**Rubber-track crawler chassis for water and drainage boards**

**Who needs it and why**
- Regional boards work along ditches and soft banks where wheeled machines sink. They fit a tank, a sprayer or a small drilling rig to a bare chassis.
- They buy through a joint tender: 120 chassis a year. Wear parts must be tendered again later, so they need standard trade sizes.

**What it must do**
- Carry 1,000 kg, power pack included.
- Travel at 3 km/h, climb 20° loaded and turn on the spot.
- Press on the ground with no more than 20 kPa on average.
- Drive forwards over an 80 mm kerb.
- Survive a 30 mm stone carried round inside a track.

**Size and mass**
- At most 2,000 mm wide, 2,600 mm long and 550 kg bare, for the boards' trailers.
- A flat seat for the body, at most 550 mm above the ground and bearing over at least 900 x 1,300 mm. No bolt pattern: every body differs.
- A free passage under the middle, 800 mm wide and 350 mm high, for crops and stumps.

**What it connects to**
- The body brings two hydraulic flows of 24 L/min at 14 MPa, with relief at 17.5 MPa, and all valves and controls.
- Work hoses end in G1/2, leak-oil returns in G1/4.

**Surroundings and upkeep**
- Mud, standing water and stones, outdoors all year.
- No greasing points on the running wheels.
- One person sets the track tension with hand tools.

**Price and maker**
- Price aim: under €8,000 each, ex works.
- The maker is a steel fabricator with a small machine shop. Tooling is limited to €15,000 in all, and there are four welders.

## Design

**What the ground asks of it**

At the mass limit the loaded machine weighs (550 + 1,000) x 9.81 = 15.2 kN. I size for these cases:

- **Slope:** 15.2 x sin 20° plus a tenth for rolling is 6.7 kN of pull.
- **Turning on the spot:** with 0.7 side friction over 1,715 mm of ground contact, the scuffing moment is 0.7 x 15.2 x 1.715 / 4 = 4.6 kN m. Over a 1,520 mm gauge that is 3.0 kN a track, or 3.8 kN with rolling.
- **Uneven payload:** all 9.8 kN on the middle of one crossbeam.
- **Kerb too high to climb:** the whole 15.2 kN on one sprocket.

Two tracks 280 mm wide give 15,200 / (2 x 280 x 1,715) = 15.8 kPa.

**Main choices**

| Question | Chosen | Alternative, and why it loses |
|---|---|---|
| Joining the sides | Three portals, beam undersides at 400 mm | Straight tubes level with the side rails: undersides at 200 mm, against the 350 asked |
| Side beam | Two rails, 140 mm apart, carriers and idler between them | One central 80 mm tube: bottom rollers reach up to 173 mm and carriers down to 253, so it has no clearance |
| Drive | Orbital motor, sprocket on its shaft | Motor with planetary reducer and brake: holds on a slope, but costs more |
| Track tension | Screw and recoil spring | Screw alone: a stone would have to stretch the steel cords |

**Sprocket size: speed against pull**

The motor displaces 315 cm³, so 24 L/min gives 76 rpm in theory and about 70 after leakage. The track pitch is 72 mm.

- 9 teeth: 2.7 km/h, too slow.
- 13 teeth: 4.0 kN a track, only 0.2 kN above the turning case.
- 11 teeth: pitch radius 126 mm, 3.3 km/h, and 600 N m / 0.126 m = 4.8 kN a track, 9.5 kN in all.

At relief pressure the motor gives 750 N m, or 5.95 kN. The hub sits on a 1:10 taper. Its nut pulls with about 90 kN, so friction holds 90,000 x 0.12 x 0.016 / 0.17 = 1,000 N m and the key is a reserve.

The sprocket axis is 254 mm up, which leaves 97 mm under the lugs. An 80 mm kerb therefore meets the sloping track. On level ground the motor's bearings carry track pull but no machine weight.

**Frame**

Crossbeams, uprights and outriggers are 80 x 80 x 5 tube. The payload on one beam's middle gives 4.9 kN x 760 mm = 3.7 kN m, about 120 MPa at the section with the vent hole. The uprights splay 25° to put their feet on short outriggers.

The rails are 80 x 40 x 6. In the high-kerb case the lever to the first outrigger is 410 mm, so the moment is 6.2 kN m. That is 144 MPa if both rails share it and 288 if the inner one takes it all; yield is 355. The front upright on that side takes 15.2 x 1,240 / 790 = 24 kN and bends with 24 kN x 227 mm = 5.4 kN m, or 166 MPa. How far this reaches into the crossbeam depends on the body, so it is to be tested. A diagonal brace stiffens this front end sideways.

**Wheels that live in mud**

Each side has six bottom rollers, two carriers and an idler. All are spools whose treads straddle the track's guide horns with 2 mm a side, so they also keep the track on. Each runs on two sealed ball bearings behind cassette mud seals, on a fixed shaft, without greasing. The bearings are 6206, 6005 and 6207, which any dealer stocks.

**Stone in the track**

A 30 mm stone needs 25 mm more track at the sprocket and 23 mm at the idler (two tangents less the arc). The idler's fork recoils 20 mm, which frees 40 mm.

The spring gives about 230 N/mm and is held 55 mm short of its free length: 12.7 kN. Driving forwards pulls both runs at the idler, with up to 5.95 kN each, 11.9 kN together, so on nominal values it just stays shut. The 0.8 kN in hand must also cover the spring's tolerance, to be settled with the stronger spring named below. At the stop it carries 17.4 kN. The wire then sees about 960 MPa of shear with the curvature factor, against 0.56 x 1,770 = 990. That needs shot-peened and preset chrome-silicon steel.

An M20 screw moves the fork 100 mm to fit a track, with 20 mm more for wear. Setting 5 kN takes about 5,000 x 0.02 x 0.2 = 20 N m. The thread stays in grease inside the spring rod.

**Materials and processes at 120 a year**

| Pieces | Material | Process | What it asks of the shape |
|---|---|---|---|
| Rails, beams, uprights, outriggers, brace, ties | S355 tube | sawn, welded | straight cuts, a 6 mm vent in each |
| Cheeks, posts, caps, thrust plate, rear tie | S355 plate | laser-cut; axle beds tapped | flat outlines |
| Motor plate | S355 plate | laser-cut, bored | pilot and bolt holes in one set-up |
| Fork and spring seat | S355 | laser-cut or sawn, welded | room for fillet welds |
| Spring rod; tension screw | S355; C45 | turned | bores and threads on one axis |
| Rollers, carriers, idlers | ductile iron | sand-cast, turned, seats ground | 3° draft, 4 mm fillets |
| Wheel shafts | C45 | turned, milled, ground | flats at the ends |
| Sprocket | C45 | laser-cut, teeth tapered and hardened | flat, 20 mm thick |
| Hub | 42CrMo4 | turned, broached | keyway right through |
| Recoil spring | chrome-silicon spring steel | coiled, shot-peened | closed, ground ends |

Castings need only patterns and core boxes. A 130 mm bar for each of 1,440 rollers a year would mostly become chips. Tracks, motors, bearings, seals and fasteners are bought. The motor has an SAE A four-bolt flange.

**Hoses**

There are no electrics. Each motor takes two G1/2 work hoses and a G1/4 drain. The ports are plugged for delivery.

**Assembly and service**

1. Weld the side frames, with dummy axles holding cheeks and posts in line. Weld the portals and join all in a jig.
2. Paint, with the fits masked.
3. Build the wheels and tensioners. Slide the tensioners between the rails and bolt in the rollers; 12 mm holes for their M10 bolts take up welding error.
4. Fit motors from inboard and their bolts from outboard, then hubs and sprockets.
5. With the forks right in, lever the tracks on. Tension them with a socket and tighten the lock nuts.

**Check against the brief**

| Target | Verdict |
|---|---|
| 1,000 kg | Met at rest: about 120 MPa in the worst beam, against 355 at yield. Fatigue at the vent holes and welds isn't shown and must be worked out before release |
| 3 km/h | Met: 3.3 at 70 rpm |
| 20° loaded | Met on pull: 9.5 kN against 6.7. Grip on wet ground is to be tested, and the highest safe centre of gravity for a body worked out |
| Turn on the spot | Met on level ground: 4.8 kN a track against 3.8. Missed in a dip: with the weight on both ends of the tracks the scuffing doubles, and 2 x 3.0 + 0.8 = 6.8 kN is more than the 5.95 at relief. Before release the drive needs a low gear for this, and a recoil spring that stays shut under it; a larger motor alone would leave 3.3 x 5.95 / 6.8 = 2.9 km/h |
| 20 kPa | Met: 15.8 |
| 80 mm kerb | 97 mm under the sprocket's lugs; climbing to be tested |
| 30 mm stone | Travel is enough: 25 mm of track needed, 40 given. The motor's bearings under that pull are to be confirmed |
| 2,000 x 2,600 mm | Met: 1,800 x 2,341, or 2,361 with a worn track |
| Seat height 550, bearing 900 x 1,300 mm | Met: 480; beam tops 1,071 long, 1,555 over all three |
| Passage 800 x 350 mm | Met without brakes: 942 between the drain plugs, 400 high; that leaves 71 mm a side for the drain hoses. To be checked again with brakes |
| 550 kg | To be weighed: my budget was 430; the pieces add up to about 484, without brakes and low gear |
| Hydraulic supply and ports | Met: speed and pull above are for 24 L/min at 14 MPa; each motor has two G1/2 ports and a G1/4 drain |
| No greasing points on the wheels | Met: all their bearings are sealed and greased for life |
| Mud and standing water | To be tested on the wheels' seals, the motors' shaft seals and, for rust, inside the vented tubes |
| Tension by one person | Effort is low enough: 20 N m on a 17 mm hexagon, 100 N m on the lock nut. Room for the spanner is to be tested |
| Standard wear parts | Met for bearings and motor mount; second suppliers for the tracks and mud seals to be confirmed. Missed for sprockets and wheels, which are our own make: trade sizes must replace them before release |
| €8,000 | Not costed; direct drive, sawn tube and plain plate serve it, but brakes and a low gear come on top. The full sum is due before release |
| €15,000 tooling | Not costed; three wheel patterns and simple jigs serve it, but they must be priced before release, with core boxes and broach |
| Four welders, small machine shop | Not shown: 120 chassis need 2,160 wheels and as many shafts machined a year. Welding and machine hours must be worked out before release |

The model doesn't have the changes needed before release yet: it still has the direct drive without low gear or parking brakes, the weaker recoil spring, and sprockets and wheels of our own make.

Weak spots, of which I accept only the missing suspension:

- There is no parking brake. The motors leak inside and creep on a slope, so the machine is parked on the level or chocked. That is too little on a ditch bank: each track needs a spring-applied brake before release. It adds mass and price, may narrow the passage and reopens the choice of drive.
- There is no suspension.
- The motor maker must confirm the shaft bearings for a high kerb and for a stone in the track, which pulls on them with up to 17.4 kN, or at least 2 x 6.8 + 0.23 x 20 = 18.2 kN with the stronger spring for turning in a dip.
- The spring has little stress in hand at its stop, so the stronger one needs thicker wire.

design.py (build123d, millimetres) builds the pieces and their assembly, and ends with product, the parts list, where each made piece names the folder of its shop programs. Its other words: bodies: what moves as one, the first standing still; joins: how the copies of a body hold; joints: a tree, each at 0 in the pose drawn; stops: copies that meet at the end of a range; couples: gears, screws, belts and cables; rolls: how it runs on the floor; springs: their two ends; cables: drawn only; order: each copy with the way it comes from, and how far; show: about six seconds of the product at work; along: threaded on before the wire is fixed; carries: the load of its use; yearly: how many are made in a year; spec: the ratings, loads, sizes and flows of such a product; drives: what moves each axis; tools: tool points with their payload. Part 1 of 2:

FILE: design.py
"""Rubber-track crawler chassis: a welded portal frame on two tracks, each driven by an orbital motor.

x runs across, y from the sprockets to the idlers, z up. Sizes named _U are measured outward from a track's centre plane.
"""
import math
from typing import NamedTuple

from build123d import *


# Layout
GAUGE = 1520
SIDES = {-1: "left", 1: "right"}
SPROCKET_Z = 254
ROLLER_Y = [285 + 280 * k for k in range(6)]
CARRIER_Y, CARRIER_Z = (750, 1180), 298
IDLER_Y = 2000
PORTAL_Y = (450, 1240, 1925)
DECK_Z = 480

# Rubber track 280 x 72 x 68; heights are measured outward from its cords
TRACK_W, TRACK_PITCH, TRACK_LINKS = 280, 72, 68
TRACK_IN, TRACK_OUT, LUG_TOP = 13, 7, 31
HOLE_W_IN, HOLE_W_OUT = 30, 34
PATH_U = 72  # the roller path is flat and unbroken from the drive holes to here
BEAD_U, WING_OUT = 130, 4  # a raised bead runs along each edge
TRACK_HALF_SECTION = [(HOLE_W_IN / 2, -TRACK_IN), (PATH_U, -TRACK_IN), (92, -10), (TRACK_W / 2, -5), (TRACK_W / 2, TRACK_OUT), (BEAD_U, TRACK_OUT),
                      (BEAD_U - 4, WING_OUT), (98, WING_OUT), (82, TRACK_OUT), (HOLE_W_OUT / 2, TRACK_OUT)]
LONG_LUG, SHORT_LUG = (278, 252), (212, 150)  # across the foot and the top
LUG_FOOT, LUG_TIP, LUG_ROOT, LUG_R = 30, 11, 2, 2.5
SEAM_W, SEAM_H = 2, 0.6  # the mould's parting line, up the middle of each lug
HORN_GAP, HORN_W, HORN_H, HORN_FOOT, HORN_TIP = 26, 16, 22, 34, 14  # the steel horns meet the sprocket's sides before the rubber can
PAD_U, PAD_W, PAD_L, PAD_H = 66, 40, 30, 14
CORE_R, CORE_IN = 16, 12.8
SAG_R = 3800  # of the upper run between its wheels
FIRST_LUG = 62  # degrees ahead of the sprocket's top
RUN_Z = LUG_TOP + TRACK_IN  # where the rollers run

# Sprocket and hub
TEETH = 11
PITCH_R = TEETH * TRACK_PITCH / math.tau
SPROCKET_T, TIP_D, TIP_R = 20, 268, 8
TIP_T, TAPER_D = 12, 236  # the teeth taper to their tips, to find the drive holes
POCKET_R, POCKET_FLARE = 17, 30
POCKET_AT = PITCH_R - CORE_IN + POCKET_R
HUB_D, HUB_FLANGE_D, HUB_FLANGE_T, HUB_DRAW = 60, 114, 12, 1  # it overhangs the taper by HUB_DRAW, so the nut draws it tight
HUB_PILOT_PLAY, HUB_BOLTS, HUB_PCD = 0.1, 8, 90

# Orbital motor: SAE A four-bolt flange with plain 13.5 holes, 35 mm 1:10 taper shaft with a DIN 6885 key and M20 x 1.5 end, G1/2 ports, G1/4 drain
MOTOR_U = 54  # of its flange, inboard
MOTOR_SQUARE, MOTOR_CORNER, MOTOR_L, MOTOR_SEAM, VALVE_SQUARE, VALVE_EDGE = 92, 9, 226, 157, 95, 4
FLANGE_SQUARE, FLANGE_T, FLANGE_CORNER, NECK_D, NECK_END = 104, 18, 13, 76, 52
PILOT_D, PILOT_L, FLANGE_PCD, FLANGE_BOLT = 82.55, 6, 106.4, 12
SHAFT_D, TAPER, TAPER_START, TAPER_L, JOURNAL_L = 35, 0.1, 10, 58, 70
END_THREAD = (20, 1.5, 29)  # diameter, pitch, length; its nut at 300 N m gives 90 kN, and the taper then holds 1000 N m by friction
KEY_W, KEY_H, KEY_L, KEY_FLOOR, KEYWAY_TOP = 6, 6, 45, 12.2, 18.5  # floor and top from the axis
PORT_PAD = [(-44, 214), (10, 224), (44, 224), (44, 194), (0, 168), (-44, 168)]  # across, behind the flange
PORT_TOP, PORTS = 55, [(22, 208), (-22, 189)]
TIE_BOLT_AT, TIE_HEAD_D, TIE_HEAD_H, END_BOSS_D, END_BOSS_H = 33, 17, 7, 52, 5
G12, G14 = (20.96, 1.814, 15), (13.16, 1.337, 12)  # diameter, pitch, depth

TAPER_END, KEY_AT = TAPER_START + TAPER_L, TAPER_START + TAPER_L / 2
SHAFT_END = TAPER_END + END_THREAD[2]
HUB_L, HUB_START = TAPER_L, TAPER_START + HUB_DRAW
HUB_SEAT = MOTOR_U - SPROCKET_T / 2 - HUB_START
HUB_BORE = (SHAFT_D - TAPER * HUB_DRAW, SHAFT_D - TAPER * (HUB_DRAW + HUB_L))

# Frame
TUBE, TUBE_WALL, TUBE_R = 80, 5, 10
SMALL_TUBE, SMALL_WALL, SMALL_R = 50, 4, 8
DECK_W, SPLAY = 1080, 25
CAP_T, CAP_LAND, VENT_D = 4, 2, 6
FRAME_Z = 240  # middle of outriggers and rails
FRAME_TOP, FRAME_BOTTOM = FRAME_Z + TUBE / 2, FRAME_Z - TUBE / 2
OUTRIGGER_X = 520
BRACE_X, BRACE_Z, BRACE_ANGLE = 530, 245, 52
RAIL_W, RAIL_WALL, RAIL_R, RAIL_GAP = 40, 6, 10, 140
RAIL_FRONT, RAIL_REAR = 145, 2010
RAIL_U = (RAIL_GAP + RAIL_W) / 2
RAIL_X = GAUGE / 2 - RAIL_GAP / 2 - RAIL_W  # face that takes the outriggers
LEG_H = DECK_Z - TUBE - FRAME_TOP
OUTRIGGER_L = RAIL_X - OUTRIGGER_X - CAP_T
PLATE_T, CORNER_R, SLOT_PLAY = 20, 4, 0.4
MOTOR_PLATE_R, MOTOR_PLATE_SLOPE, MOTOR_PLATE_TAIL, PILOT_BORE = 72, 7, 225, 82.6
FRONT_TIE_Y, RAIL_TIE_Y = 195, (PORTAL_Y[0], 950)
REAR_TIE_Y, REAR_TIE_Z, REAR_TIE_W = 1670, 260, 60  # a flat one, over the spring
CHEEK_W, CHEEK_NOSE, POST_W, NOTCH_PAST, NOTCH_LEAD = 56, 44, 44, 4, 2

# Tensioner: a screw in a tubular rod pushes the idler's fork back through a preloaded recoil spring. Its thread stays inside the rod, in grease.
SLACKEN, WEAR_RESERVE, RECOIL = 100, 20, 20  # travel ahead of and behind the taut track, and against the spring
SCREW_Z, SCREW_EDGE, SCREW_PLATE_TOP = 205, 30, FRAME_TOP - RAIL_R  # level with the rails' underside, under which a ratchet swings
ARM_T, ARM_PLAY, ARM_REAR, ARM_LAND, ARM_CHIN, ARM_CUT = 10, 1, 30, 6, 32, 35  # the cut corner clears the last roller with the fork right in and recoiled
LIP_W, LIP_L, LIP_PLAY, BAR, BAR_L = 30, 140, 1, 30, 150  # the bar then stops short of that roller's cheek
PUSH_AHEAD, THRUST_HOLE, THRUST_NOSE = 170, 25, 50
SPRING_WIRE, SPRING_D, SPRING_COILS, SPRING_FREE, SPRING_L = 16, 80, 11, 315, 260  # 230 N/mm: 12.7 kN, above twice the peak pull; 17.4 kN at the stop
SEAT_T, SEAT_PLAY = 15, 1.5
ROD_D, ROD_END_D, ROD_NOSE_L, ROD_PLAY, ROD_LEAD = 42, 36, 90, 0.6, 2
SHEATH_D, SHEATH_L, ROD_NUT_L, ROD_BORE, PRELOAD_BOLT, PRELOAD_TAP = 22.5, 145, 30, 21, (24, 70), 74
SCREW_D, SHANK_D, SHANK_L, COLLAR_D, COLLAR_L = 20, 22, 135, 32, 10
LOCK_D, LOCK_L, LOCK_PLAIN, HEX_AF, HEX_L, RELIEF_L = 24, 56, 16, 17, 20, 6
ARM_U = RAIL_GAP / 2 - ARM_PLAY - ARM_T / 2
ARM_FRONT = PUSH_AHEAD + ARM_LAND
BAR_U = ARM_U + (ARM_T + BAR) / 2

# Fasteners by thread size
HEXAGON = {8: (13, 5.3), 10: (16, 6.4), 12: (18, 7.5), 20: (30, 12.5), 24: (36, 15)}  # ISO 4017: across flats, head
NUT_H = {12: 10.8, 20: 18, 24: 21.5}
COARSE = {8: 1.25, 10: 1.5, 12: 1.75, 20: 2.5, 24: 3}
CLEARANCE = {10: 11, 12: 13.5}
AXLE_HOLE = {8: 10, 10: 12}  # wide, to take up 2 mm of the welded frame's width
WASHER = {8: (8.4, 16, 1.6), 10: (10.5, 20, 2), 12: (13, 24, 2.5), 24: (25, 44, 4)}  # ISO 7089: bore, outside, thickness
HARD_WASHER = {10: (10.5, 28, 4), 20: (21, 50, 6)}  # DIN 6340
TAP_DEPTH, DRILL_DEPTH, POINT_ANGLE = 20, 26, 140

SCREW_PITCH = COARSE[SCREW_D]
SCREW_L = SHEATH_L + ROD_NUT_L + WEAR_RESERVE + SLACKEN  # from the collar
ROD_L = ROD_NOSE_L + SPRING_L + PLATE_T
SPIGOT_L = PLATE_T + RECOIL
PUSH_Y = IDLER_Y - PUSH_AHEAD  # where the spring bears on the push plate
SEAT_Y = PUSH_Y - SPRING_L
ROD_Y = SEAT_Y - ROD_NOSE_L
SCREW_Y = ROD_Y - SLACKEN  # the collar's rear face
NUT_FACE = PLATE_T / 2 + WASHER[LOCK_D][2]  # from the middle of the thrust plate
THRUST_Y = SCREW_Y - COLLAR_L - NUT_FACE


class Wheel(NamedTuple):
    """A spool whose two treads straddle the guide horns, on two sealed ball bearings (ISO 15) and a fixed shaft, with DIN 472 rings and cassette seals."""
    name: str
    d: float
    tread: float  # u of the treads' outer edges
    rim: float
    hub_d: float
    hub_l: float
    waist_d: float
    waist_bore: float
    bearing: str
    shaft: float
    seat: float
    width: float
    race: float  # outside of the inner ring
    shoulder: float
    groove: float
    ring: float
    land: float  # under the seal
    end: float  # diameter of the shaft's ends, which have flats
    flats: float
    bolt: int
    bolt_u: float
    bed: float  # width of what each end is bolted to
    windows: int = 0

    @property
    def bearing_out(self):
        return self.hub_l / 2 - BEARING_SUNK

    @property
    def bearing_in(self):
        return self.bearing_out - self.width

    @property
    def web_face(self):
        return TREAD_IN - FLANK / 2 + WEB_T

    @property
    def bore(self):
        return self.seat - SEAT_TIGHT

    @property
    def journal(self):
        return self.shaft - JOURNAL_PLAY

    @property
    def seal_in(self):
        return self.hub_l / 2 - SEAL_W

    @property
    def flats_from(self):
        return self.bolt_u - self.bed / 2 - FLATS_PLAY

    @property
    def shaft_end(self):
        return self.bolt_u + SHAFT_PAST


TREAD_IN, FLANK, TREAD_EDGE, WEB_T, DRAFT, CAST_R = 30, 2, 1.5, 9, 3, 4  # the flanks leave the horns 2 mm a side
BEARING_SUNK, GROOVE_PLAY, ABUTMENT, RELIEF, LEAD_IN = 13, 0.15, 4, 1.5, 1
SEAT_TIGHT, JOURNAL_PLAY, END_FLOAT = 0.015, 0.01, 0.1  # ground to M6 for the ring that turns, g6 for the one that stands
SEAL_W, SEAL_FLANGE, SEAL_FLANGE_T, SEAL_LEAD, LAND_PAST = 10, 3, 1.5, 20, 2  # SEAL_LEAD in degrees
SLEEVE_TIGHT, SEAL_GAP = 0.1, 0.5  # the seal's sleeve is rubber-lined where it grips the shaft
UNDERCUT, UNDERCUT_W, RING_EDGE, FLATS_PLAY, SHAFT_PAST = 0.3, 2, 0.5, 3, 15
WINDOW_D, WINDOW_PCD = 54, 176
ROLLER = Wheel("Roller", d=130, tread=68, rim=8, hub_d=76, hub_l=136, waist_d=62, waist_bore=46,
               bearing="6206", shaft=30, seat=62, width=16, race=40.2, shoulder=36, groove=65, ring=2,
               land=28, end=26, flats=18, bolt=10, bolt_u=RAIL_U, bed=PLATE_T)
CARRIER = Wheel("Carrier", d=90, tread=50, rim=5, hub_d=60, hub_l=124, waist_d=41, waist_bore=31,
                bearing="6005", shaft=25, seat=47, width=12, race=32, shoulder=28, groove=49.5, ring=1.75,
                land=22, end=20, flats=14, bolt=8, bolt_u=RAIL_U, bed=PLATE_T)
IDLER = Wheel("Idler", d=280, tread=54, rim=8, hub_d=90, hub_l=108, waist_d=88, waist_bore=60,
              bearing="6207", shaft=35, seat=72, width=17, race=46.9, shoulder=42, groove=75, ring=2.5,
              land=30, end=28, flats=18, bolt=10, bolt_u=BAR_U, bed=BAR, windows=6)
ROLLER_SINKS, CARRIER_SINKS = 1, 0.4  # into the rubber under load
ROLLER_Z, IDLER_Z = RUN_Z + ROLLER.d / 2 - ROLLER_SINKS, RUN_Z + IDLER.d / 2


def tan(degrees):
    return math.tan(math.radians(degrees))


def cos(degrees):
    return math.cos(math.radians(degrees))


def sin(degrees):
    return math.sin(math.radians(degrees))


def mirrored(half):
    """A symmetric outline from its half, which begins and ends square to the upright axis."""
    return [*half[1:-1], *[(-a, b) for a, b in reversed(half[1:-1])]]


def point_of(d):
    """Length of a drill's point."""
    return d / 2 / tan(POINT_ANGLE / 2)


def tapped_hole(d):
    """A blind tapped hole that runs from the origin toward -z."""
    core = round(d - COARSE[d], 1)
    with BuildPart() as hole:
        with BuildSketch(Plane.XZ):
            Polygon((0, 0), (0, -DRILL_DEPTH - point_of(core)), (core / 2, -DRILL_DEPTH), (core / 2, -TAP_DEPTH), (d / 2, -TAP_DEPTH), (d / 2, 0), align=None)
        revolve(axis=Axis.Z)
    return hole.part


# ---------------------------------------------------------------- frame tubes

def sawn_tube(w, h, wall, r, length, start=0, end=0):
    """Box tube along z, `length` long on its axis; a mitre moves a cut by its tangent times x."""
    with BuildPart() as tube:
        with BuildSketch():
            RectangleRounded(w, h, r)
            RectangleRounded(w - 2 * wall, h - 2 * wall, r - wall, mode=Mode.SUBTRACT)
        extrude(amount=length / 2 + w, both=True)
        split(bisect_by=Plane((0, 0, -length / 2), z_dir=(-sin(start), 0, cos(start))))
        split(bisect_by=Plane((0, 0, length / 2), z_dir=(sin(end), 0, -cos(end))))
    return tube.part


BEAM_L = DECK_W + TUBE * tan(SPLAY) - 2 * CAP_T / cos(SPLAY)
LEG_L = LEG_H / cos(SPLAY)
BRACE_L = (RAIL_X - BRACE_X - SMALL_TUBE / 2 / sin(BRACE_ANGLE)) / cos(BRACE_ANGLE)
RAIL_L = RAIL_REAR - RAIL_FRONT
TUBES = {  # width, height, wall, corner, length, mitres
    "crossbeam": (TUBE, TUBE, TUBE_WALL, TUBE_R, BEAM_L, SPLAY, -SPLAY),
    "upright": (TUBE, TUBE, TUBE_WALL, TUBE_R, LEG_L, SPLAY, SPLAY),
    "outrigger": (TUBE, TUBE, TUBE_WALL, TUBE_R, OUTRIGGER_L, 0, 0),
    "brace": (SMALL_TUBE, SMALL_TUBE, SMALL_WALL, SMALL_R, BRACE_L, 90 - BRACE_ANGLE, -BRACE_ANGLE),
    "rail": (TUBE, RAIL_W, RAIL_WALL, RAIL_R, RAIL_L, 0, 0),
    "rail_tie": (SMALL_TUBE, SMALL_TUBE, SMALL_WALL, SMALL_R, RAIL_GAP, 0, 0),
    "front_tie": (TUBE, TUBE, TUBE_WALL, TUBE_R, RAIL_GAP, 0, 0),
}
VENTS = {  # the wall of each tube that has a vent in its middle
    "crossbeam": (-1, 0, 0), "upright": (1, 0, 0), "outrigger": (-1, 0, 0), "brace": (1, 0, 0),
    "rail": (-1, 0, 0), "rail_tie": (-1, 0, 0), "front_tie": (-1, 0, 0),
}


def vented_tube(name):
    w, h, wall = TUBES[name][:3]
    stock = sawn_tube(*TUBES[name])
    with BuildPart() as tube:
        add(stock)
        with BuildSketch(Plane((0, 0, 0), z_dir=VENTS[name])):
            Circle(VENT_D / 2)
        extrude(amount=max(w, h) / 2, mode=Mode.SUBTRACT)
    return tube.part


def make_crossbeam():
    return vented_tube("crossbeam")


def make_upright():
    return vented_tube("upright")


def make_outrigger():
    return vented_tube("outrigger")


def make_brace():
    return vented_tube("brace")


def make_rail():
    """Two to a track: wheels and tensioner lie between them."""
    return vented_tube("rail")


def make_rail_tie():
    return vented_tube("rail_tie")


def make_front_tie():
    return vented_tube("front_tie")


# ---------------------------------------------------------------- frame plates, each centred on z = 0

def tube_cap(w, h, r):
    with BuildPart() as cap:
        with BuildSketch():
            RectangleRounded(w - 2 * CAP_LAND, h - 2 * CAP_LAND, r - CAP_LAND)
        extrude(amount=CAP_T / 2, both=True)
    return cap.part


def make_beam_cap():
    return tube_cap(TUBE, round(TUBE / cos(SPLAY)), TUBE_R)


def make_outrigger_cap():
    return tube_cap(TUBE, TUBE, TUBE_R)


def make_rail_cap():
    return tube_cap(RAIL_W, TUBE, RAIL_R)


def shaft_notch(w, way):
    """Takes a shaft's end, which lies at the origin with a flat on the notch's floor; it opens toward way * y, with a lead-in."""
    half = (w.end + SLOT_PLAY) / 2
    side = [(0, -w.flats / 2), (half, -w.flats / 2), (half, NOTCH_PAST - NOTCH_LEAD), (half + NOTCH_LEAD, NOTCH_PAST), (0, NOTCH_PAST)]
    with BuildSketch() as notch:
        Polygon(*[(way * x, way * y) for x, y in mirrored(side)], align=None)
    return notch.sketch


def make_roller_cheek():
    """Stands under a rail; the roller's shaft is bolted up into its notch."""
    top = FRAME_BOTTOM - ROLLER_Z
    notch, hole = shaft_notch(ROLLER, -1), tapped_hole(ROLLER.bolt)
    with BuildPart() as cheek:
        with BuildSketch() as outline:
            Polygon(*mirrored([(0, -NOTCH_PAST), (CHEEK_NOSE / 2, -NOTCH_PAST), (CHEEK_W / 2, top), (0, top)]), align=None)
            fillet(outline.vertices().group_by(Axis.Y)[0], CORNER_R)
            add(notch, mode=Mode.SUBTRACT)
        extrude(amount=PLATE_T / 2, both=True)
        with Locations(Plane((0, ROLLER.flats / 2, 0), z_dir=(0, -1, 0))):
            add(hole, mode=Mode.SUBTRACT)
    return cheek.part


def make_carrier_post():
    """Stands on a rail; the carrier's shaft is bolted down into its notch."""
    notch = shaft_notch(CARRIER, 1)
    with BuildPart() as post:
        with BuildSketch() as outline:
            with Locations((0, NOTCH_PAST)):
                Rectangle(POST_W, CARRIER_Z + NOTCH_PAST - FRAME_TOP, align=(Align.CENTER, Align.MAX))
            fillet(outline.vertices().group_by(Axis.Y)[-1], CORNER_R)
            add(notch, mode=Mode.SUBTRACT)
        extrude(amount=PLATE_T / 2, both=True)
        with Locations(Plane.XZ):
            Hole(CARRIER.bolt / 2)
    return post.part


def make_motor_plate():
    """Takes the SAE A flange at the origin, bolted from outboard; its forked tail is welded round the front tie."""
    top = MOTOR_PLATE_R / cos(MOTOR_PLATE_SLOPE) - MOTOR_PLATE_TAIL * tan(MOTOR_PLATE_SLOPE)
    with BuildPart() as plate:
        with BuildSketch() as outline:
            with BuildLine():
                nose = CenterArc((0, 0), MOTOR_PLATE_R, 90 - MOTOR_PLATE_SLOPE, 180 + MOTOR_PLATE_SLOPE)
                Polyline(nose @ 1, (MOTOR_PLATE_TAIL, -MOTOR_PLATE_R), (MOTOR_PLATE_TAIL, top), nose @ 0)
            make_face()
            with Locations((FRONT_TIE_Y + SLOT_PLAY / 2, FRAME_Z - SPROCKET_Z)):
                RectangleRounded(TUBE + SLOT_PLAY, TUBE + SLOT_PLAY, TUBE_R, mode=Mode.SUBTRACT)
            fillet(outline.vertices().group_by(Axis.X)[-1], CORNER_R)
        extrude(amount=PLATE_T / 2, both=True)
        Hole(PILOT_BORE / 2)
        chamfer(plate.edges().filter_by(GeomType.CIRCLE).filter_by(lambda e: abs(e.radius - PILOT_BORE / 2) < 0.01), LEAD_IN / 2)
        with PolarLocations(FLANGE_PCD / 2, 4, 45):
            Hole(CLEARANCE[FLANGE_BOLT] / 2)
    return plate.part


def make_rear_tie():
    with BuildPart() as tie:
        with BuildSketch():
            Rectangle(RAIL_GAP, REAR_TIE_W)
        extrude(amount=PLATE_T / 2, both=True)
    return tie.part


def cross_plate(width, top, below, hole, thickness):
    """A plate across the gap between the rails, about the screw's axis; it narrows downward, to pass the rollers' treads."""
    with BuildPart() as plate:
        with BuildSketch() as outline:
            Polygon(*mirrored([(0, -below), (THRUST_NOSE / 2, -below), (width / 2, 0), (width / 2, top), (0, top)]), align=None)
            fillet(outline.vertices().group_by(Axis.Y)[0], 2 * CORNER_R)
            Circle(hole / 2, mode=Mode.SUBTRACT)
        extrude(amount=thickness / 2, both=True)
    return plate.part


def make_thrust_plate():
    """Welded between the rails, which it ties; it takes the screw's collar."""
    return cross_plate(RAIL_GAP, SCREW_PLATE_TOP - SCREW_Z, SCREW_EDGE, THRUST_HOLE, PLATE_T)


# ---------------------------------------------------------------- tensioner

def make_fork_arm():
    """The idler's shaft lies at the origin, in a slot that takes its weight."""
    top = FRAME_TOP + LIP_PLAY + ARM_T + ARM_LAND - IDLER_Z
    with BuildPart() as arm:
        with BuildSketch() as outline:
            Polygon((-ARM_FRONT, ARM_CUT - ARM_CHIN), (ARM_CUT - ARM_FRONT, -ARM_CHIN), (ARM_REAR, -ARM_CHIN), (ARM_REAR, top), (-ARM_FRONT, top), align=None)
            with Locations((ARM_REAR - ARM_PLAY, 0)):
                SlotCenterToCenter(2 * ARM_REAR, IDLER.end + SLOT_PLAY, mode=Mode.SUBTRACT)
            fillet(outline.vertices().filter_by(lambda v: math.hypot(v.X, v.Y) > IDLER.end), CORNER_R)
        extrude(amount=ARM_T / 2, both=True)
    return arm.part


def make_fork_lip():
    """Runs over a rail."""
    with BuildPart() as lip:
        with BuildSketch():
            RectangleRounded(LIP_W, LIP_L, CORNER_R / 2)
        extrude(amount=ARM_T / 2, both=True)
    return lip.part


def make_fork_bar():
    """Runs under a rail; the idler's shaft is bolted to its end at z = 0."""
    hole = tapped_hole(IDLER.bolt)
    with BuildPart() as bar:
        Box(BAR, BAR, BAR_L, align=(Align.CENTER, Align.CENTER, Align.MAX))
        add(hole, mode=Mode.SUBTRACT)
    return bar.part


def make_push_plate():
    """Joins the fork's arms; it slides on the rod's spigot, and the spring bears on it."""
    return cross_plate(2 * ARM_U - ARM_T, SCREW_PLATE_TOP - SCREW_Z, SPRING_D / 2, ROD_END_D + ROD_PLAY, PLATE_T)


def make_spring_seat():
    """Welded on the rod; its ends lie close to the rails, so the rod can't turn with the screw."""
    return cross_plate(RAIL_GAP - 2 * SEAT_PLAY, SPRING_D / 2, SPRING_D / 2, ROD_END_D + ROD_PLAY, SEAT_T)


def make_spring_rod():
    """Its nose is at z = 0: a sheath for the screw, the screw's nut, a grease room, and the preload bolt's thread. The spigot's shoulder ends the recoil."""
    end, body, spigot = ROD_END_D / 2, ROD_D / 2, ROD_L - SPIGOT_L
    nut_end, tapped = SHEATH_L + ROD_NUT_L, ROD_L - PRELOAD_TAP
    with BuildPart() as rod:
        with BuildSketch(Plane.XZ):
            Polygon((SHEATH_D / 2, 0), (end - LEAD_IN, 0), (end, LEAD_IN), (end, ROD_NOSE_L), (body, ROD_NOSE_L), (body, spigot), (end, spigot),
                    (end, ROD_L - ROD_LEAD), (end - ROD_LEAD, ROD_L), (PRELOAD_BOLT[0] / 2, ROD_L), (PRELOAD_BOLT[0] / 2, tapped), (ROD_BORE / 2, tapped),
                    (ROD_BORE / 2, nut_end), (SCREW_D / 2, nut_end - point_of(ROD_BORE - SCREW_D)),
                    (SCREW_D / 2, SHEATH_L + point_of(SHEATH_D - SCREW_D)), (SHEATH_D / 2, SHEATH_L), align=None)
        revolve(axis=Axis.Z)
    return rod.part


def make_recoil_spring():
    """A coil spring with closed, ground ends, at its fitted length. It is of chrome-silicon steel, shot-peened and preset (EN 13906-1)."""
    return make_washer(SPRING_D - 2 * SPRING_WIRE, SPRING_D, SPRING_L)


def under_root(d):
    """Diameter of a thread's relief and of its first chamfer."""
    return d - 1.5 * COARSE[d]


def make_tension_screw():
    """Its collar's rear face is at z = 0 and ends the rod's travel. Ahead of the collar are the lock nut's thread and a hexagon for a socket."""
    root, neck = under_root(SCREW_D) / 2, under_root(LOCK_D) / 2
    rise, lock_rise = SCREW_D / 2 - root, LOCK_D / 2 - neck
    plain, lock_end = -COLLAR_L - LOCK_PLAIN, -COLLAR_L - LOCK_L
    tip = lock_end - HEX_L
    with BuildPart() as screw:
        with BuildSketch(Plane.XZ):
            Polygon((0, tip), (neck - 2 * LEAD_IN, tip), (neck, tip + 2 * LEAD_IN), (neck, lock_end), (LOCK_D / 2, lock_end + lock_rise), (LOCK_D / 2, plain - RELIEF_L),
                    (neck, plain - RELIEF_L), (neck, plain), (LOCK_D / 2, plain), (LOCK_D / 2, -COLLAR_L), (COLLAR_D / 2, -COLLAR_L), (COLLAR_D / 2, 0),
                    (SHANK_D / 2, 0), (SHANK_D / 2, SHANK_L - LEAD_IN), (SHANK_D / 2 - LEAD_IN, SHANK_L), (root, SHANK_L), (root, SHANK_L + RELIEF_L),
                    (SCREW_D / 2, SHANK_L + RELIEF_L), (SCREW_D / 2, SCREW_L - rise), (root, SCREW_L), (0, SCREW_L), align=None)
        revolve(axis=Axis.Z)
        with BuildSketch(Plane.XY.offset(tip)):
            Circle(LOCK_D / 2)
            RegularPolygon(HEX_AF / 2, 6, major_radius=False, mode=Mode.SUBTRACT)
        extrude(amount=HEX_L, mode=Mode.SUBTRACT)
    return screw.part


# ---------------------------------------------------------------- wheels, each about z and centred on z = 0

def cast_crown(w, stock):
    """The stock at a tread's inner edge, where the draft adds to it."""
    return stock + (w.tread - TREAD_IN) * tan(DRAFT / 2) if stock else 0


def wheel_casting(w, stock=0):
    """Waist, webs, rims and hub ends as cast, without the cored hole, with `stock` on the treads and the hub's ends."""
    tread, hub, end = w.d / 2 + stock, w.hub_d / 2, w.hub_l / 2 + stock
    floor, rim = w.web_face, w.d / 2 - w.rim
    root, crown = (w.waist_d / 2, TREAD_IN - FLANK), cast_crown(w, stock)
    with BuildPart() as casting:
        with BuildSketch(Plane.XZ) as section:
            Polygon((0, 0), (root[0], 0), root, (w.d / 2 - TREAD_EDGE, TREAD_IN), (w.d / 2 + crown, TREAD_IN + TREAD_EDGE + crown), (tread, w.tread),
                    (rim, w.tread), (rim - (w.tread - floor) * tan(DRAFT), floor), (hub, floor), (hub - (end - floor) * tan(DRAFT), end), (0, end), align=None)
            fillet(section.vertices().filter_by(lambda v: v.X < tread - 1 and min(abs(v.Y - root[1]), abs(v.Y - floor)) < 0.01), CAST_R)
        revolve(axis=Axis.Z)
        if w.windows:
            with Locations((0, 0, TREAD_IN - FLANK)), PolarLocations(WINDOW_PCD / 2, w.windows):
                Cone(WINDOW_D / 2, WINDOW_D / 2 + 2 * WEB_T * tan(DRAFT), 2 * WEB_T, align=(Align.CENTER, Align.CENTER, Align.MIN), mode=Mode.SUBTRACT)
        mirror(about=Plane.XY)
    return casting.part


def machined_wheel(w):
    """Each bearing is pressed against a shoulder, which is relieved for the inner ring, and kept by a ring in a groove."""
    casting = wheel_casting(w)
    bore, end, abutment, groove_end = w.bore / 2, w.hub_l / 2, w.seat / 2 - ABUTMENT, w.bearing_out + w.ring + GROOVE_PLAY
    half = [(0, end), (bore + LEAD_IN, end), (bore, end - LEAD_IN), (bore, groove_end), (w.groove / 2, groove_end), (w.groove / 2, w.bearing_out),
            (bore, w.bearing_out), (bore, w.bearing_in + w.ring), (w.seat / 2 + UNDERCUT, w.bearing_in + w.ring), (w.seat / 2 + UNDERCUT, w.bearing_in),
            (abutment, w.bearing_in), (abutment, w.bearing_in - RELIEF), (w.waist_bore / 2, w.bearing_in - RELIEF)]
    with BuildPart() as wheel:
        add(casting)
        chamfer(wheel.edges().filter_by(GeomType.CIRCLE).filter_by(lambda e: abs(e.radius - w.d / 2) + abs(abs(e.arc_center.Z) - w.tread) < 0.01), TREAD_EDGE)
        with BuildSketch(Plane.XZ):
            Polygon(*[(r, -z) for r, z in half], *reversed(half), align=None)
        revolve(axis=Axis.Z, mode=Mode.SUBTRACT)
    return wheel.part


def shaft_steps(w):
    """Radius and z from a bearing seat's end outward: down to the seal's land, and by a gentle cone to the end, so no seal meets an edge of the flats."""
    land_end, end = w.hub_l / 2 + LAND_PAST, w.end / 2
    return [(w.journal / 2, w.seal_in - (w.journal - w.land) / 2), (w.land / 2, w.seal_in), (w.land / 2, land_end), (end, land_end + (w.land / 2 - end) / tan(SEAL_LEAD)),
            (end, w.shaft_end - LEAD_IN), (end - LEAD_IN, w.shaft_end)]


def wheel_shaft(w):
    """Shouldered between its bearings; each end is bolted down through its flats."""
    shoulder, undercut = w.bearing_in - END_FLOAT, w.shaft / 2 - UNDERCUT
    with BuildPart() as shaft:
        with BuildSketch(Plane.XZ):
            Polygon((0, 0), (w.shoulder / 2, 0), (w.shoulder / 2, shoulder), (undercut, shoulder), (undercut, shoulder + UNDERCUT_W),
                    (w.journal / 2, shoulder + UNDERCUT_W), *shaft_steps(w), (0, w.shaft_end), align=None)
        revolve(axis=Axis.Z)
        with Locations(*[(0, way * (w.flats + w.end) / 2, w.flats_from) for way in (-1, 1)]):
            Box(w.end, w.end, w.shaft_end - w.flats_from, align=(Align.CENTER, Align.CENTER, Align.MIN), mode=Mode.SUBTRACT)
        with Locations(Plane((0, 0, w.bolt_u), z_dir=(0, 1, 0))):
            Hole(AXLE_HOLE[w.bolt] / 2)
        mirror(about=Plane.XY)
    return shaft.part


def make_roller():
    return machined_wheel(ROLLER)


def make_carrier():
    return machined_wheel(CARRIER)


def make_idler():
    return machined_wheel(IDLER)


def make_roller_shaft():
    return wheel_shaft(ROLLER)


def make_carrier_shaft():
    return wheel_shaft(CARRIER)


def make_idler_shaft():
    return wheel_shaft(IDLER)


# ---------------------------------------------------------------- sprocket

def make_sprocket():
    """The first pocket lies on +x; each pocket cradles one of the track's core bars."""
    touch = (POCKET_AT - POCKET_R * sin(POCKET_FLARE), POCKET_R * cos(POCKET_FLARE))
    mouth = (touch[0] + 2 * POCKET_R, touch[1] + 2 * POCKET_R * tan(POCKET_FLARE))
    with BuildSketch() as pocket:
        with BuildLine():
            ThreePointArc(touch, (POCKET_AT - POCKET_R, 0), (touch[0], -touch[1]))
            Polyline((touch[0], -touch[1]), (mouth[0], -mouth[1]), mouth, touch)
        make_face()
    with BuildPart() as sprocket:
        with BuildSketch() as outline:
            Circle(TIP_D / 2)
            with PolarLocations(0, TEETH):
                add(pocket.sketch, mode=Mode.SUBTRACT)
            fillet(outline.vertices().filter_by(lambda v: math.hypot(v.X, v.Y) > TIP_D / 2 - 0.01), TIP_R)
        extrude(amount=SPROCKET_T / 2, both=True)
        with BuildSketch(Plane.XZ):
            Polygon((TAPER_D / 2, SPROCKET_T / 2), (TIP_D - TAPER_D / 2, TIP_T - SPROCKET_T / 2), (TIP_D - TAPER_D / 2, SPROCKET_T / 2), align=None)
            mirror(about=Plane.XZ)
        revolve(axis=Axis.Z, mode=Mode.SUBTRACT)
        Hole(HUB_D / 2)
        chamfer(sprocket.edges().filter_by(GeomType.CIRCLE).filter_by(lambda e: abs(e.radius - HUB_D / 2) < 0.01), LEAD_IN / 2)
        with PolarLocations(HUB_PCD / 2, HUB_BOLTS):
            Hole(CLEARANCE[10] / 2)
    return sprocket.part


def make_sprocket_hub():
    """Its 1:10 taper bore is widest at z = 0, so it goes on one way only; the keyway lies on +x."""
    with BuildPart() as hub:
        Cylinder((HUB_D - HUB_PILOT_PLAY) / 2, HUB_L, align=(Align.CENTER, Align.CENTER, Align.MIN))
        with Locations((0, 0, HUB_SEAT - HUB_FLANGE_T / 2)):
            Cylinder(HUB_FLANGE_D / 2, HUB_FLANGE_T)
        Cone(HUB_BORE[0] / 2, HUB_BORE[1] / 2, HUB_L, align=(Align.CENTER, Align.CENTER, Align.MIN), mode=Mode.SUBTRACT)
        ends = hub.edges().filter_by(GeomType.CIRCLE).group_by(Axis.Z)
        chamfer(ends[0] + ends[-1].sort_by(SortBy.RADIUS)[1:], LEAD_IN / 2)
        chamfer(hub.edges().filter_by(GeomType.CIRCLE).filter_by(lambda e: e.radius > HUB_FLANGE_D / 2 - 0.01), LEAD_IN / 2)
        Box(KEYWAY_TOP, KEY_W, HUB_L, align=(Align.MIN, Align.CENTER, Align.MIN), mode=Mode.SUBTRACT)
        with PolarLocations(HUB_PCD / 2, HUB_BOLTS):
            Hole(10 / 2)
    return hub.part


# ---------------------------------------------------------------- bought: rubber track

def track_course():
    """The cords' line as arcs (centre, radius, first and last outward normal), counter-clockwise seen from +x; a negative radius sags."""
    sprocket = (Vector(0, SPROCKET_Z), PITCH_R)
    rollers = [(Vector(ROLLER_Y[0], ROLLER_Z + ROLLER_SINKS), ROLLER.d / 2 + TRACK_IN)]
    upper = [(Vector(IDLER_Y, IDLER_Z), IDLER.d / 2 + TRACK_IN), *[(Vector(y, CARRIER_Z - CARRIER_SINKS), CARRIER.d / 2 + TRACK_IN) for y in reversed(CARRIER_Y)], sprocket]
    circles = [*rollers, upper[0]]
    for (a, ra), (b, rb) in zip(upper, upper[1:]):
        span = (b - a).length
        along = (span ** 2 + (SAG_R + ra) ** 2 - (SAG_R + rb) ** 2) / (2 * span)
        way = (b - a) / span
        circles += [(a + way * along + Vector(way.Y, -way.X) * math.sqrt((SAG_R + ra) ** 2 - along ** 2), -SAG_R), (b, rb)]
    normals = []
    for (a, ra), (b, rb) in zip(circles, circles[1:] + circles[:1]):
        way, lean = (b - a).normalized(), max(-1, min(1, (ra - rb) / (b - a).length))
        normals.append(way * lean + Vector(way.Y, -way.X) * math.sqrt(1 - lean ** 2) * (min(ra, rb) > 0))
    return [(centre, r, normals[k - 1], normals[k]) for k, (centre, r) in enumerate(circles)]


def track_path():
    """The closed line of the cords in the plane x = 0; it starts where the track leaves the sprocket."""
    course, edges = track_course(), []
    spot = lambda centre, r, normal: Vector(0, centre.X + r * normal.X, centre.Y + r * normal.Y)
    here = spot(*course[-1][:2], course[-1][3])
    for centre, r, first, last in course:
        start = spot(centre, r, first)
        if (start - here).length > 0.01:
            edges.append(Edge.make_line(here, start))
        here = spot(centre, r, last)
        edges.append(Edge.make_tangent_arc(start, Vector(0, -first.Y, first.X), here))
    return edges


def track_stations():
    """A plane at each lug: x across, z outward."""
    edges = track_path()
    length = sum(e.length for e in edges)
    leaves = track_course()[-1][3]
    first = length - PITCH_R * math.radians(math.degrees(math.atan2(leaves.Y, leaves.X)) % 360 - 90 - FIRST_LUG)
    planes = []
    for k in range(TRACK_LINKS):
        run = (first + k * length / TRACK_LINKS) % length
        for edge in edges:
            if run <= edge.length:
                break
            run -= edge.length
        way = edge.tangent_at(run / edge.length)
        planes.append(Plane(edge.position_at(run / edge.length), x_dir=(1, 0, 0), z_dir=(0, way.Z, -way.Y)))
    return planes


def tapered_block(across, along, z0, z1):
    """A block about the z axis whose sizes across (x) and along (y) go from their first value at z0 to their second at z1."""
    with BuildPart() as block:
        for plane, (a, b), mode in ((Plane.XZ, across, Mode.ADD), (Plane.YZ, along, Mode.INTERSECT)):
            with BuildSketch(plane):
                Polygon((-a / 2, z0), (a / 2, z0), (b / 2, z1), (-b / 2, z1), align=None)
            extrude(amount=TRACK_W, both=True, mode=mode)
    return block.part


def tread_lug(across):
    """Its crest is rounded, and the mould's seam stands on both flanks."""
    block = tapered_block(across, (LUG_FOOT, LUG_TIP), LUG_ROOT, LUG_TOP)
    seam_top = LUG_TOP - LUG_R
    seam_tip = LUG_TIP + (LUG_FOOT - LUG_TIP) * LUG_R / (LUG_TOP - LUG_ROOT)
    seam = tapered_block((SEAM_W, SEAM_W), (LUG_FOOT + 2 * SEAM_H, seam_tip + 2 * SEAM_H), LUG_ROOT, seam_top)
    with BuildPart() as lug:
        add(block)
        fillet(lug.edges().group_by(Axis.Z)[-1].filter_by(Axis.X), LUG_R)
        add(seam)
    return lug.part


def core_bar():
    """What bridges the drive holes under each lug: its round inner side lies in the sprocket's pockets."""
    with BuildPart() as bar:
        with BuildSketch(Plane.YZ):
            with Locations((0, CORE_R - CORE_IN)):
                Circle(CORE_R)
            with Locations((0, TRACK_OUT - 2)):
                Rectangle(3 * CORE_R, 2 * CORE_R, align=(Align.CENTER, Align.MIN), mode=Mode.SUBTRACT)
        extrude(amount=(HORN_GAP + HORN_W) / 2 - 1, both=True)
    return bar.part


def make_track():
    """Endless, on forged core bars and steel cord: long and short lugs outside, guide horns and core pads inside."""
    edges, lugs = track_path(), track_stations()
    long_lug, short_lug = tread_lug(LONG_LUG), tread_lug(SHORT_LUG)
    horn = tapered_block((HORN_W, HORN_W / 2), (HORN_FOOT, HORN_TIP), -TRACK_OUT, -TRACK_IN - HORN_H)
    pad = tapered_block((PAD_W, PAD_W - 8), (PAD_L, PAD_L - 8), -TRACK_OUT, -PAD_H)
    bar = core_bar()
    with BuildPart() as track:
        with BuildSketch(Plane(edges[0].position_at(0), x_dir=(1, 0, 0), z_dir=edges[0].tangent_at(0))):
            Polygon(*TRACK_HALF_SECTION, align=None)
        sweep(path=Wire(edges))
        mirror(about=Plane.YZ)
        for block, planes in ((bar, lugs), (long_lug, lugs[0::2]), (short_lug, lugs[1::2])):
            with Locations(*planes):
                add(block)
        for block, spacing in ((horn, HORN_GAP + HORN_W), (pad, 2 * PAD_U)):
            with Locations(*lugs), GridLocations(spacing, 0, 2, 1):
                add(block)
    return track.part


# ---------------------------------------------------------------- bought: orbital motor

def make_motor():
    """The case: flange face on z = 0, body toward -z, ports toward +y."""
    with BuildPart() as case:
        Cylinder(PILOT_D / 2, PILOT_L, align=(Align.CENTER, Align.CENTER, Align.MIN))
        chamfer(case.edges().sort_by(Axis.Z)[-1], LEAD_IN)
        with BuildSketch():
            RectangleRounded(FLANGE_SQUARE, FLANGE_SQUARE, FLANGE_CORNER)
            with PolarLocations(FLANGE_PCD / 2, 4, 45):
                Circle(CLEARANCE[FLANGE_BOLT] / 2, mode=Mode.SUBTRACT)
        extrude(amount=-FLANGE_T)
        Cylinder(NECK_D / 2, NECK_END, align=(Align.CENTER, Align.CENTER, Align.MAX))
        for square, front, back, edge in ((MOTOR_SQUARE, NECK_END, MOTOR_SEAM, LEAD_IN), (VALVE_SQUARE, MOTOR_SEAM, MOTOR_L, VALVE_EDGE)):
            with BuildPart() as section:
                with BuildSketch(Plane.XY.offset(-front)):
                    RectangleRounded(square, square, MOTOR_CORNER)
                extrude(amount=front - back)
                fillet(section.edges().group_by(Axis.Z)[0], edge)
                chamfer(section.edges().group_by(Axis.Z)[-1], LEAD_IN)
        with BuildSketch(Plane.XZ.offset(-PORT_TOP)) as pad:
            Polygon(*[(x, -behind) for x, behind in PORT_PAD], align=None)
            fillet(pad.vertices(), MOTOR_CORNER)
        extrude(amount=PORT_TOP - TIE_BOLT_AT, dir=(0, -1, 0))
        with BuildSketch(Plane.XY.offset(-MOTOR_L)):
            with GridLocations(2 * TIE_BOLT_AT, 2 * TIE_BOLT_AT, 2, 2):
                RegularPolygon(TIE_HEAD_D / 2, 6)
        extrude(amount=-TIE_HEAD_H)
        with Locations((0, 0, -MOTOR_L)):
            Cone(END_BOSS_D / 2 - END_BOSS_H, END_BOSS_D / 2, END_BOSS_H, align=(Align.CENTER, Align.CENTER, Align.MAX))
        with Locations(*[Plane((x, PORT_TOP, -behind), z_dir=(0, 1, 0)) for x, behind in PORTS]):
            Hole(G12[0] / 2, G12[2])
        with Locations(Plane((0, 0, -MOTOR_L - END_BOSS_H), z_dir=(0, 0, -1))):
            Hole(G14[0] / 2, G14[2])
        with Locations((0, 0, PILOT_L)):
            Hole(SHAFT_D / 2 + 0.03, JOURNAL_L + PILOT_L)
    return case.part


def make_motor_shaft():
    """The output, in the case's coordinates; the key seat lies on +x."""
    end = END_THREAD[0] / 2
    with BuildPart() as shaft:
        with BuildSketch(Plane.XZ):
            Polygon((0, -JOURNAL_L), (SHAFT_D / 2, -JOURNAL_L), (SHAFT_D / 2, TAPER_START), ((SHAFT_D - TAPER * TAPER_L) / 2, TAPER_END),
                    (end, TAPER_END), (end, SHAFT_END - LEAD_IN), (end - LEAD_IN, SHAFT_END), (0, SHAFT_END), align=None)
        revolve(axis=Axis.Z)
        with BuildSketch(Plane.YZ.offset(KEY_FLOOR)):
            with Locations((0, KEY_AT)):
                SlotOverall(KEY_L, KEY_W, rotation=90)
        extrude(amount=KEY_H, mode=Mode.SUBTRACT)
    return shaft.part


def make_key():
    with BuildPart() as key:
        with BuildSketch(Plane.YZ):
            SlotOverall(KEY_L, KEY_W, rotation=90)
        extrude(amount=KEY_H)
    return key.part


def make_screw_plug(thread, head_d, socket):
    """Closes a port until the hoses go on; the collar stands on z = 0."""
    with BuildPart() as plug:
        Cylinder(head_d / 2, 4, align=(Align.CENTER, Align.CENTER, Align.MIN))
        chamfer(plug.edges().sort_by(Axis.Z)[-1], LEAD_IN)
        Cylinder(thread[0] / 2, thread[2] - 3, align=(Align.CENTER, Align.CENTER, Align.MAX))
        with BuildSketch(Plane.XY.offset(4)):
            RegularPolygon(socket / 2, 6, major_radius=False)
        extrude(amount=-0.8 * socket, mode=Mode.SUBTRACT)
    return plug.part


# ---------------------------------------------------------------- bought: standard parts

def make_washer(bore, outside, width):
    """A washer, standing on z = 0."""
    with BuildPart() as ring:
        Cylinder(outside / 2, width, align=(Align.CENTER, Align.CENTER, Align.MIN))
        Hole(bore / 2)
    return ring.part


def make_inner_ring(w):
    with BuildPart() as ring:
        Cylinder(w.race / 2, w.width, align=(Align.CENTER, Align.CENTER, Align.MIN))
        Hole(w.shaft / 2)
        chamfer(ring.edges().filter_by(GeomType.CIRCLE).group_by(SortBy.RADIUS)[0], RING_EDGE)
    return ring.part


def make_outer_ring(w):
    """With the room of the balls, their cage and the two seals."""
    with BuildPart() as ring:
        Cylinder(w.seat / 2, w.width, align=(Align.CENTER, Align.CENTER, Align.MIN))
        chamfer(ring.edges().filter_by(GeomType.CIRCLE), RING_EDGE)
        Hole(w.race / 2 + 0.2)
    return ring.part


def make_circlip(w):
    """DIN 472, as it sits in its groove."""
    band, ear = w.seat / 11, w.seat / 17
    ears = PolarLocations(w.groove / 2 - ear - 1.5, 2, 90 - 14, 56)
    with BuildPart() as clip:
        with BuildSketch():
            Circle(w.groove / 2)
            with Locations((0, band / 5)):
                Circle(w.groove / 2 - band * 0.8, mode=Mode.SUBTRACT)
            Polygon((0, 0), (w.seat * tan(12), w.seat), (-w.seat * tan(12), w.seat), align=None, mode=Mode.SUBTRACT)
            with ears:
                Circle(ear)
                Circle(ear / 2.5, mode=Mode.SUBTRACT)
        extrude(amount=w.ring)
    return clip.part


def make_seal(w):
    """The steel case of a cassette seal, as fitted; its rubber coat is 0.3 larger when free (ISO 6194). It turns with the wheel and has three lips,
    a flange that stops on the hub's end, and a rim that keeps the sleeve in. z = 0 faces the bearing."""
    a, b, top = w.land / 2 + 2, w.seat / 2, SEAL_W + SEAL_FLANGE_T
    lips = [point for z in (7, 4.5, 2) for point in ((a + 2, z + 1), (a, z))]
    with BuildPart() as seal:
        with BuildSketch(Plane.XZ):
            Polygon((b, 0), (b, SEAL_W), (b + SEAL_FLANGE, SEAL_W), (b + SEAL_FLANGE, top), (b - 6, top), (b - 6, SEAL_W + SEAL_GAP),
                    (b - 2, SEAL_W + SEAL_GAP), (b - 2, SEAL_W - 2), *lips, (a + 2, 0), align=None)
        revolve(axis=Axis.Z)
    return seal.part


def make_seal_sleeve(w):
    """The seal's own hardened track, which stands with the shaft; its disc shields the lips from mud."""
    bore, track, disc = (w.land - SLEEVE_TIGHT) / 2, w.land / 2 + 2, w.seat / 2 - 2 - SEAL_GAP
    with BuildPart() as sleeve:
        with BuildSketch(Plane.XZ):
            Polygon((bore, 0), (track, 0), (track, SEAL_W - 1), (disc, SEAL_W - 1), (disc, SEAL_W), (bore, SEAL_W), align=None)
        revolve(axis=Axis.Z)
    return sleeve.part


def hexagon(d, height):
    flats = HEXAGON[d][0]
    corner = flats / 2 / cos(30)
    edge = (corner - flats / 2) * 0.8
    with BuildPart() as block:
        with BuildSketch():
            RegularPolygon(corner, 6)
        extrude(amount=height)
        with BuildSketch(Plane.XZ):
            Polygon((0, 0), (flats / 2 - 0.01, 0), (corner + 0.01, edge), (corner + 0.01, height - edge), (flats / 2 - 0.01, height), (0, height), align=None)
        revolve(axis=Axis.Z, mode=Mode.INTERSECT)
    return block.part


def make_bolt(d, length):
    head = hexagon(d, HEXAGON[d][1])
    with BuildPart() as bolt:
        Cylinder(d / 2, length, align=(Align.CENTER, Align.CENTER, Align.MAX))
        chamfer(bolt.edges().sort_by(Axis.Z)[0], 0.6)
        add(head)
    return bolt.part


def make_nut(d):
    block = hexagon(d, NUT_H[d])
    with BuildPart() as nut:
        add(block)
        Hole(d / 2)
    return nut.part


# ---------------------------------------------------------------- places

def track_x(side, u=0):
    return side * (GAUGE / 2 + u)


def across(x, y, z, way=1):
    """A piece's z along way * x, its y up."""
    return Location(Plane((x, y, z), x_dir=(0, way, 0), z_dir=(way, 0, 0)))


def lengthwise(x, y, z, way=1):
    """A piece's z along way * y, its y up."""
    return Location(Plane((x, y, z), x_dir=(-way, 0, 0), z_dir=(0, way, 0)))


def lying(x, y, z, axis):
    """A tube along `axis`, its x up."""
    return Location(Plane((x, y, z), x_dir=(0, 0, 1), z_dir=axis))


def on_splay(side, y, z, depth):
    """The point that lies `depth` under the sloping outer face of a portal, at height z."""
    return side * (DECK_W / 2 + (DECK_Z - z) * tan(SPLAY) - depth / cos(SPLAY)), y, z


def upright_place(side, y):
    middle = on_splay(side, y, FRAME_TOP + LEG_H / 2, TUBE / 2)
    return Location(Plane(middle, x_dir=(-side * cos(SPLAY), 0, -sin(SPLAY)), z_dir=(-side * sin(SPLAY), 0, cos(SPLAY))))


def beam_cap_place(side, y):
    face = Plane(on_splay(side, y, DECK_Z - TUBE / 2, CAP_T), x_dir=(0, 1, 0), z_dir=(side * cos(SPLAY), 0, sin(SPLAY)))
    return Location(face.offset(CAP_T / 2))


def brace_place(side):
    way = Vector(side * cos(BRACE_ANGLE), -sin(BRACE_ANGLE), 0)
    foot = Vector(side * (BRACE_X + SMALL_TUBE / 2 / sin(BRACE_ANGLE)), PORTAL_Y[0] - TUBE / 2, BRACE_Z)
    return Location(Plane(foot + way * BRACE_L / 2, x_dir=(side * sin(BRACE_ANGLE), cos(BRACE_ANGLE), 0), z_dir=way))


def axle_places(w):
    """The middle of each wheel of a kind, the left ones first; y points to the heads of the shaft's bolts."""
    spots = {ROLLER: [(y, ROLLER_Z) for y in ROLLER_Y], CARRIER: [(y, CARRIER_Z) for y in CARRIER_Y], IDLER: [(IDLER_Y, IDLER_Z)]}[w]
    return [across(track_x(side), y, z, side) * Rot(0, 0, side * {ROLLER: 180, CARRIER: 0, IDLER: -90}[w]) for side in SIDES for y, z in spots]


def axle_ends(w, distance):
    """The inboard and then the outboard end of each axle, `distance` from its middle and looking away from it."""
    return [place * Rot(0, flip, 0) * Pos(0, 0, distance) for place in axle_places(w) for flip in (180, 0)]


def axle_bolts(w, above):
    """On the flat at each end of each axle."""
    return [end * Rot(-90, 0, 0) * Pos(0, 0, w.flats / 2 + above) for end in axle_ends(w, w.bolt_u)]


def motor_place(side):
    return across(track_x(side, -MOTOR_U), 0, SPROCKET_Z, side)

def shaft_place(side, z=0):
    """On the motor's shaft, z from its flange, with x toward the core bar of the first lug."""
    return motor_place(side) * Rot(0, 0, 90 + side * FIRST_LUG) * Pos(0, 0, z)


def flange_bolts(z):
    return [motor_place(side) * spot * Pos(0, 0, z) for side in SIDES for spot in PolarLocations(FLANGE_PCD / 2, 4, 45).locations]


def hub_bolts(z):
    return [shaft_place(side, z) * spot for side in SIDES for spot in PolarLocations(HUB_PCD / 2, HUB_BOLTS).locations]


def on_screw(y, way=1):
    """On the axis of each tension screw."""
    return [lengthwise(track_x(side), y, SCREW_Z, way) for side in SIDES]


BOTH = (-1, 1)  # inboard, outboard
SPROCKET_FACE = MOTOR_U + SPROCKET_T / 2
FLANGE_NUT_FACE = FLANGE_T + WASHER[FLANGE_BOLT][2]
HUB_END = HUB_START + HUB_L
LIP_U = ARM_U + (ARM_T + LIP_W) / 2
LIP_Y, LIP_Z = PUSH_Y + LIP_L / 2, FRAME_TOP + LIP_PLAY + ARM_T / 2
AXLES = (ROLLER, IDLER, CARRIER)


def copies(piece, places):
    return [place * piece for place in places]


if __name__ == "__main__":
    bolt_m10, washer_m24 = make_bolt(10, 35), make_washer(*WASHER[24])
    assembly = Compound(children=[
        *copies(make_rail(), [lying(track_x(s, way * RAIL_U), (RAIL_FRONT + RAIL_REAR) / 2, FRAME_Z, (0, 1, 0)) for s in SIDES for way in BOTH]),  # Rail
        *copies(make_rail_cap(), [lengthwise(track_x(s, way * RAIL_U), y, FRAME_Z) for s in SIDES for way in BOTH for y in (RAIL_FRONT - CAP_T / 2, RAIL_REAR + CAP_T / 2)]),  # Rail cap
        *copies(make_rail_tie(), [lying(track_x(s), y, FRAME_Z, (1, 0, 0)) for s in SIDES for y in RAIL_TIE_Y]),  # Rail tie
        *copies(make_front_tie(), [lying(track_x(s), FRONT_TIE_Y, FRAME_Z, (1, 0, 0)) for s in SIDES]),  # Front tie
        *copies(make_rear_tie(), [Pos(track_x(s), REAR_TIE_Y, REAR_TIE_Z) for s in SIDES]),  # Rear tie
        *copies(make_motor_plate(), [across(track_x(s, PLATE_T / 2 - MOTOR_U), 0, SPROCKET_Z) for s in SIDES]),  # Motor plate
        *copies(make_roller_cheek(), [across(track_x(s, way * RAIL_U), y, ROLLER_Z) for s in SIDES for y in ROLLER_Y for way in BOTH]),  # Roller cheek
        *copies(make_carrier_post(), [across(track_x(s, way * RAIL_U), y, CARRIER_Z) for s in SIDES for y in CARRIER_Y for way in BOTH]),  # Carrier post
        *copies(make_thrust_plate(), on_screw(THRUST_Y)),  # Thrust plate
        *copies(make_outrigger(), [lying(s * (RAIL_X - OUTRIGGER_L / 2), y, FRAME_Z, (1, 0, 0)) for s in SIDES for y in PORTAL_Y]),  # Outrigger
        *copies(make_outrigger_cap(), [across(s * (OUTRIGGER_X + CAP_T / 2), y, FRAME_Z) for s in SIDES for y in PORTAL_Y]),  # Outrigger cap
        *copies(make_brace(), [brace_place(s) for s in SIDES]),  # Brace
        *copies(make_upright(), [upright_place(s, y) for s in SIDES for y in PORTAL_Y]),  # Upright
        *copies(make_crossbeam(), [lying(0, y, DECK_Z - TUBE / 2, (1, 0, 0)) for y in PORTAL_Y]),  # Crossbeam
        *copies(make_beam_cap(), [beam_cap_place(s, y) for s in SIDES for y in PORTAL_Y]),  # Beam cap

        *copies(make_roller(), axle_places(ROLLER)),  # Roller
        *copies(make_roller_shaft(), axle_places(ROLLER)),  # Roller shaft
        *copies(make_inner_ring(ROLLER), axle_ends(ROLLER, ROLLER.bearing_in)),  # Roller inner ring
        *copies(make_outer_ring(ROLLER), axle_ends(ROLLER, ROLLER.bearing_in)),  # Roller outer ring
        *copies(make_circlip(ROLLER), axle_ends(ROLLER, ROLLER.bearing_out)),  # Roller circlip
        *copies(make_seal(ROLLER), axle_ends(ROLLER, ROLLER.seal_in)),  # Roller seal
        *copies(make_seal_sleeve(ROLLER), axle_ends(ROLLER, ROLLER.seal_in)),  # Roller seal sleeve
        *copies(make_washer(*WASHER[ROLLER.bolt]), axle_bolts(ROLLER, 0)),  # Roller washer
        *copies(bolt_m10, axle_bolts(ROLLER, WASHER[ROLLER.bolt][2])),  # Roller bolt

        *copies(make_carrier(), axle_places(CARRIER)),  # Carrier
        *copies(make_carrier_shaft(), axle_places(CARRIER)),  # Carrier shaft
        *copies(make_inner_ring(CARRIER), axle_ends(CARRIER, CARRIER.bearing_in)),  # Carrier inner ring
        *copies(make_outer_ring(CARRIER), axle_ends(CARRIER, CARRIER.bearing_in)),  # Carrier outer ring
        *copies(make_circlip(CARRIER), axle_ends(CARRIER, CARRIER.bearing_out)),  # Carrier circlip
        *copies(make_seal(CARRIER), axle_ends(CARRIER, CARRIER.seal_in)),  # Carrier seal
        *copies(make_seal_sleeve(CARRIER), axle_ends(CARRIER, CARRIER.seal_in)),  # Carrier seal sleeve
        *copies(make_washer(*WASHER[CARRIER.bolt]), axle_bolts(CARRIER, 0)),  # Carrier washer
        *copies(make_bolt(CARRIER.bolt, 25), axle_bolts(CARRIER, WASHER[CARRIER.bolt][2])),  # Carrier bolt

        *copies(make_idler(), axle_places(IDLER)),  # Idler
        *copies(make_idler_shaft(), axle_places(IDLER)),  # Idler shaft
        *copies(make_inner_ring(IDLER), axle_ends(IDLER, IDLER.bearing_in)),  # Idler inner ring
        *copies(make_outer_ring(IDLER), axle_ends(IDLER, IDLER.bearing_in)),  # Idler outer ring
        *copies(make_circlip(IDLER), axle_ends(IDLER, IDLER.bearing_out)),  # Idler circlip
        *copies(make_seal(IDLER), axle_ends(IDLER, IDLER.seal_in)),  # Idler seal
        *copies(make_seal_sleeve(IDLER), axle_ends(IDLER, IDLER.seal_in)),  # Idler seal sleeve
        *copies(make_washer(*WASHER[IDLER.bolt]), axle_bolts(IDLER, 0)),  # Idler washer
        *copies(bolt_m10, axle_bolts(IDLER, WASHER[IDLER.bolt][2])),  # Idler bolt

        *copies(make_fork_arm(), [across(track_x(s, way * ARM_U), IDLER_Y, IDLER_Z) for s in SIDES for way in BOTH]),  # Fork arm
        *copies(make_fork_lip(), [Pos(track_x(s, way * LIP_U), LIP_Y, LIP_Z) for s in SIDES for way in BOTH]),  # Fork lip
        *copies(make_fork_bar(), [lengthwise(track_x(s, way * BAR_U), IDLER_Y - IDLER.flats / 2, IDLER_Z) for s in SIDES for way in BOTH]),  # Fork bar
        *copies(make_push_plate(), on_screw(PUSH_Y + PLATE_T / 2)),  # Push plate
        *copies(make_spring_rod(), on_screw(ROD_Y)),  # Spring rod
        *copies(make_spring_seat(), on_screw(SEAT_Y - SEAT_T / 2)),  # Spring seat
        *copies(make_recoil_spring(), on_screw(SEAT_Y)),  # Recoil spring
        *copies(washer_m24, on_screw(ROD_Y + ROD_L)),  # Preload washer
        *copies(make_bolt(*PRELOAD_BOLT), on_screw(ROD_Y + ROD_L + WASHER[24][2])),  # Preload bolt
        *copies(make_tension_screw(), on_screw(SCREW_Y)),  # Tension screw
        *copies(washer_m24, on_screw(THRUST_Y + PLATE_T / 2)),  # Thrust washer
        *copies(washer_m24, on_screw(THRUST_Y - PLATE_T / 2, -1)),  # Lock washer
        *copies(make_nut(LOCK_D), on_screw(THRUST_Y - NUT_FACE, -1)),  # Lock nut

        *copies(make_motor(), [motor_place(s) for s in SIDES]),  # Motor
        *copies(make_motor_shaft(), [shaft_place(s) for s in SIDES]),  # Motor shaft
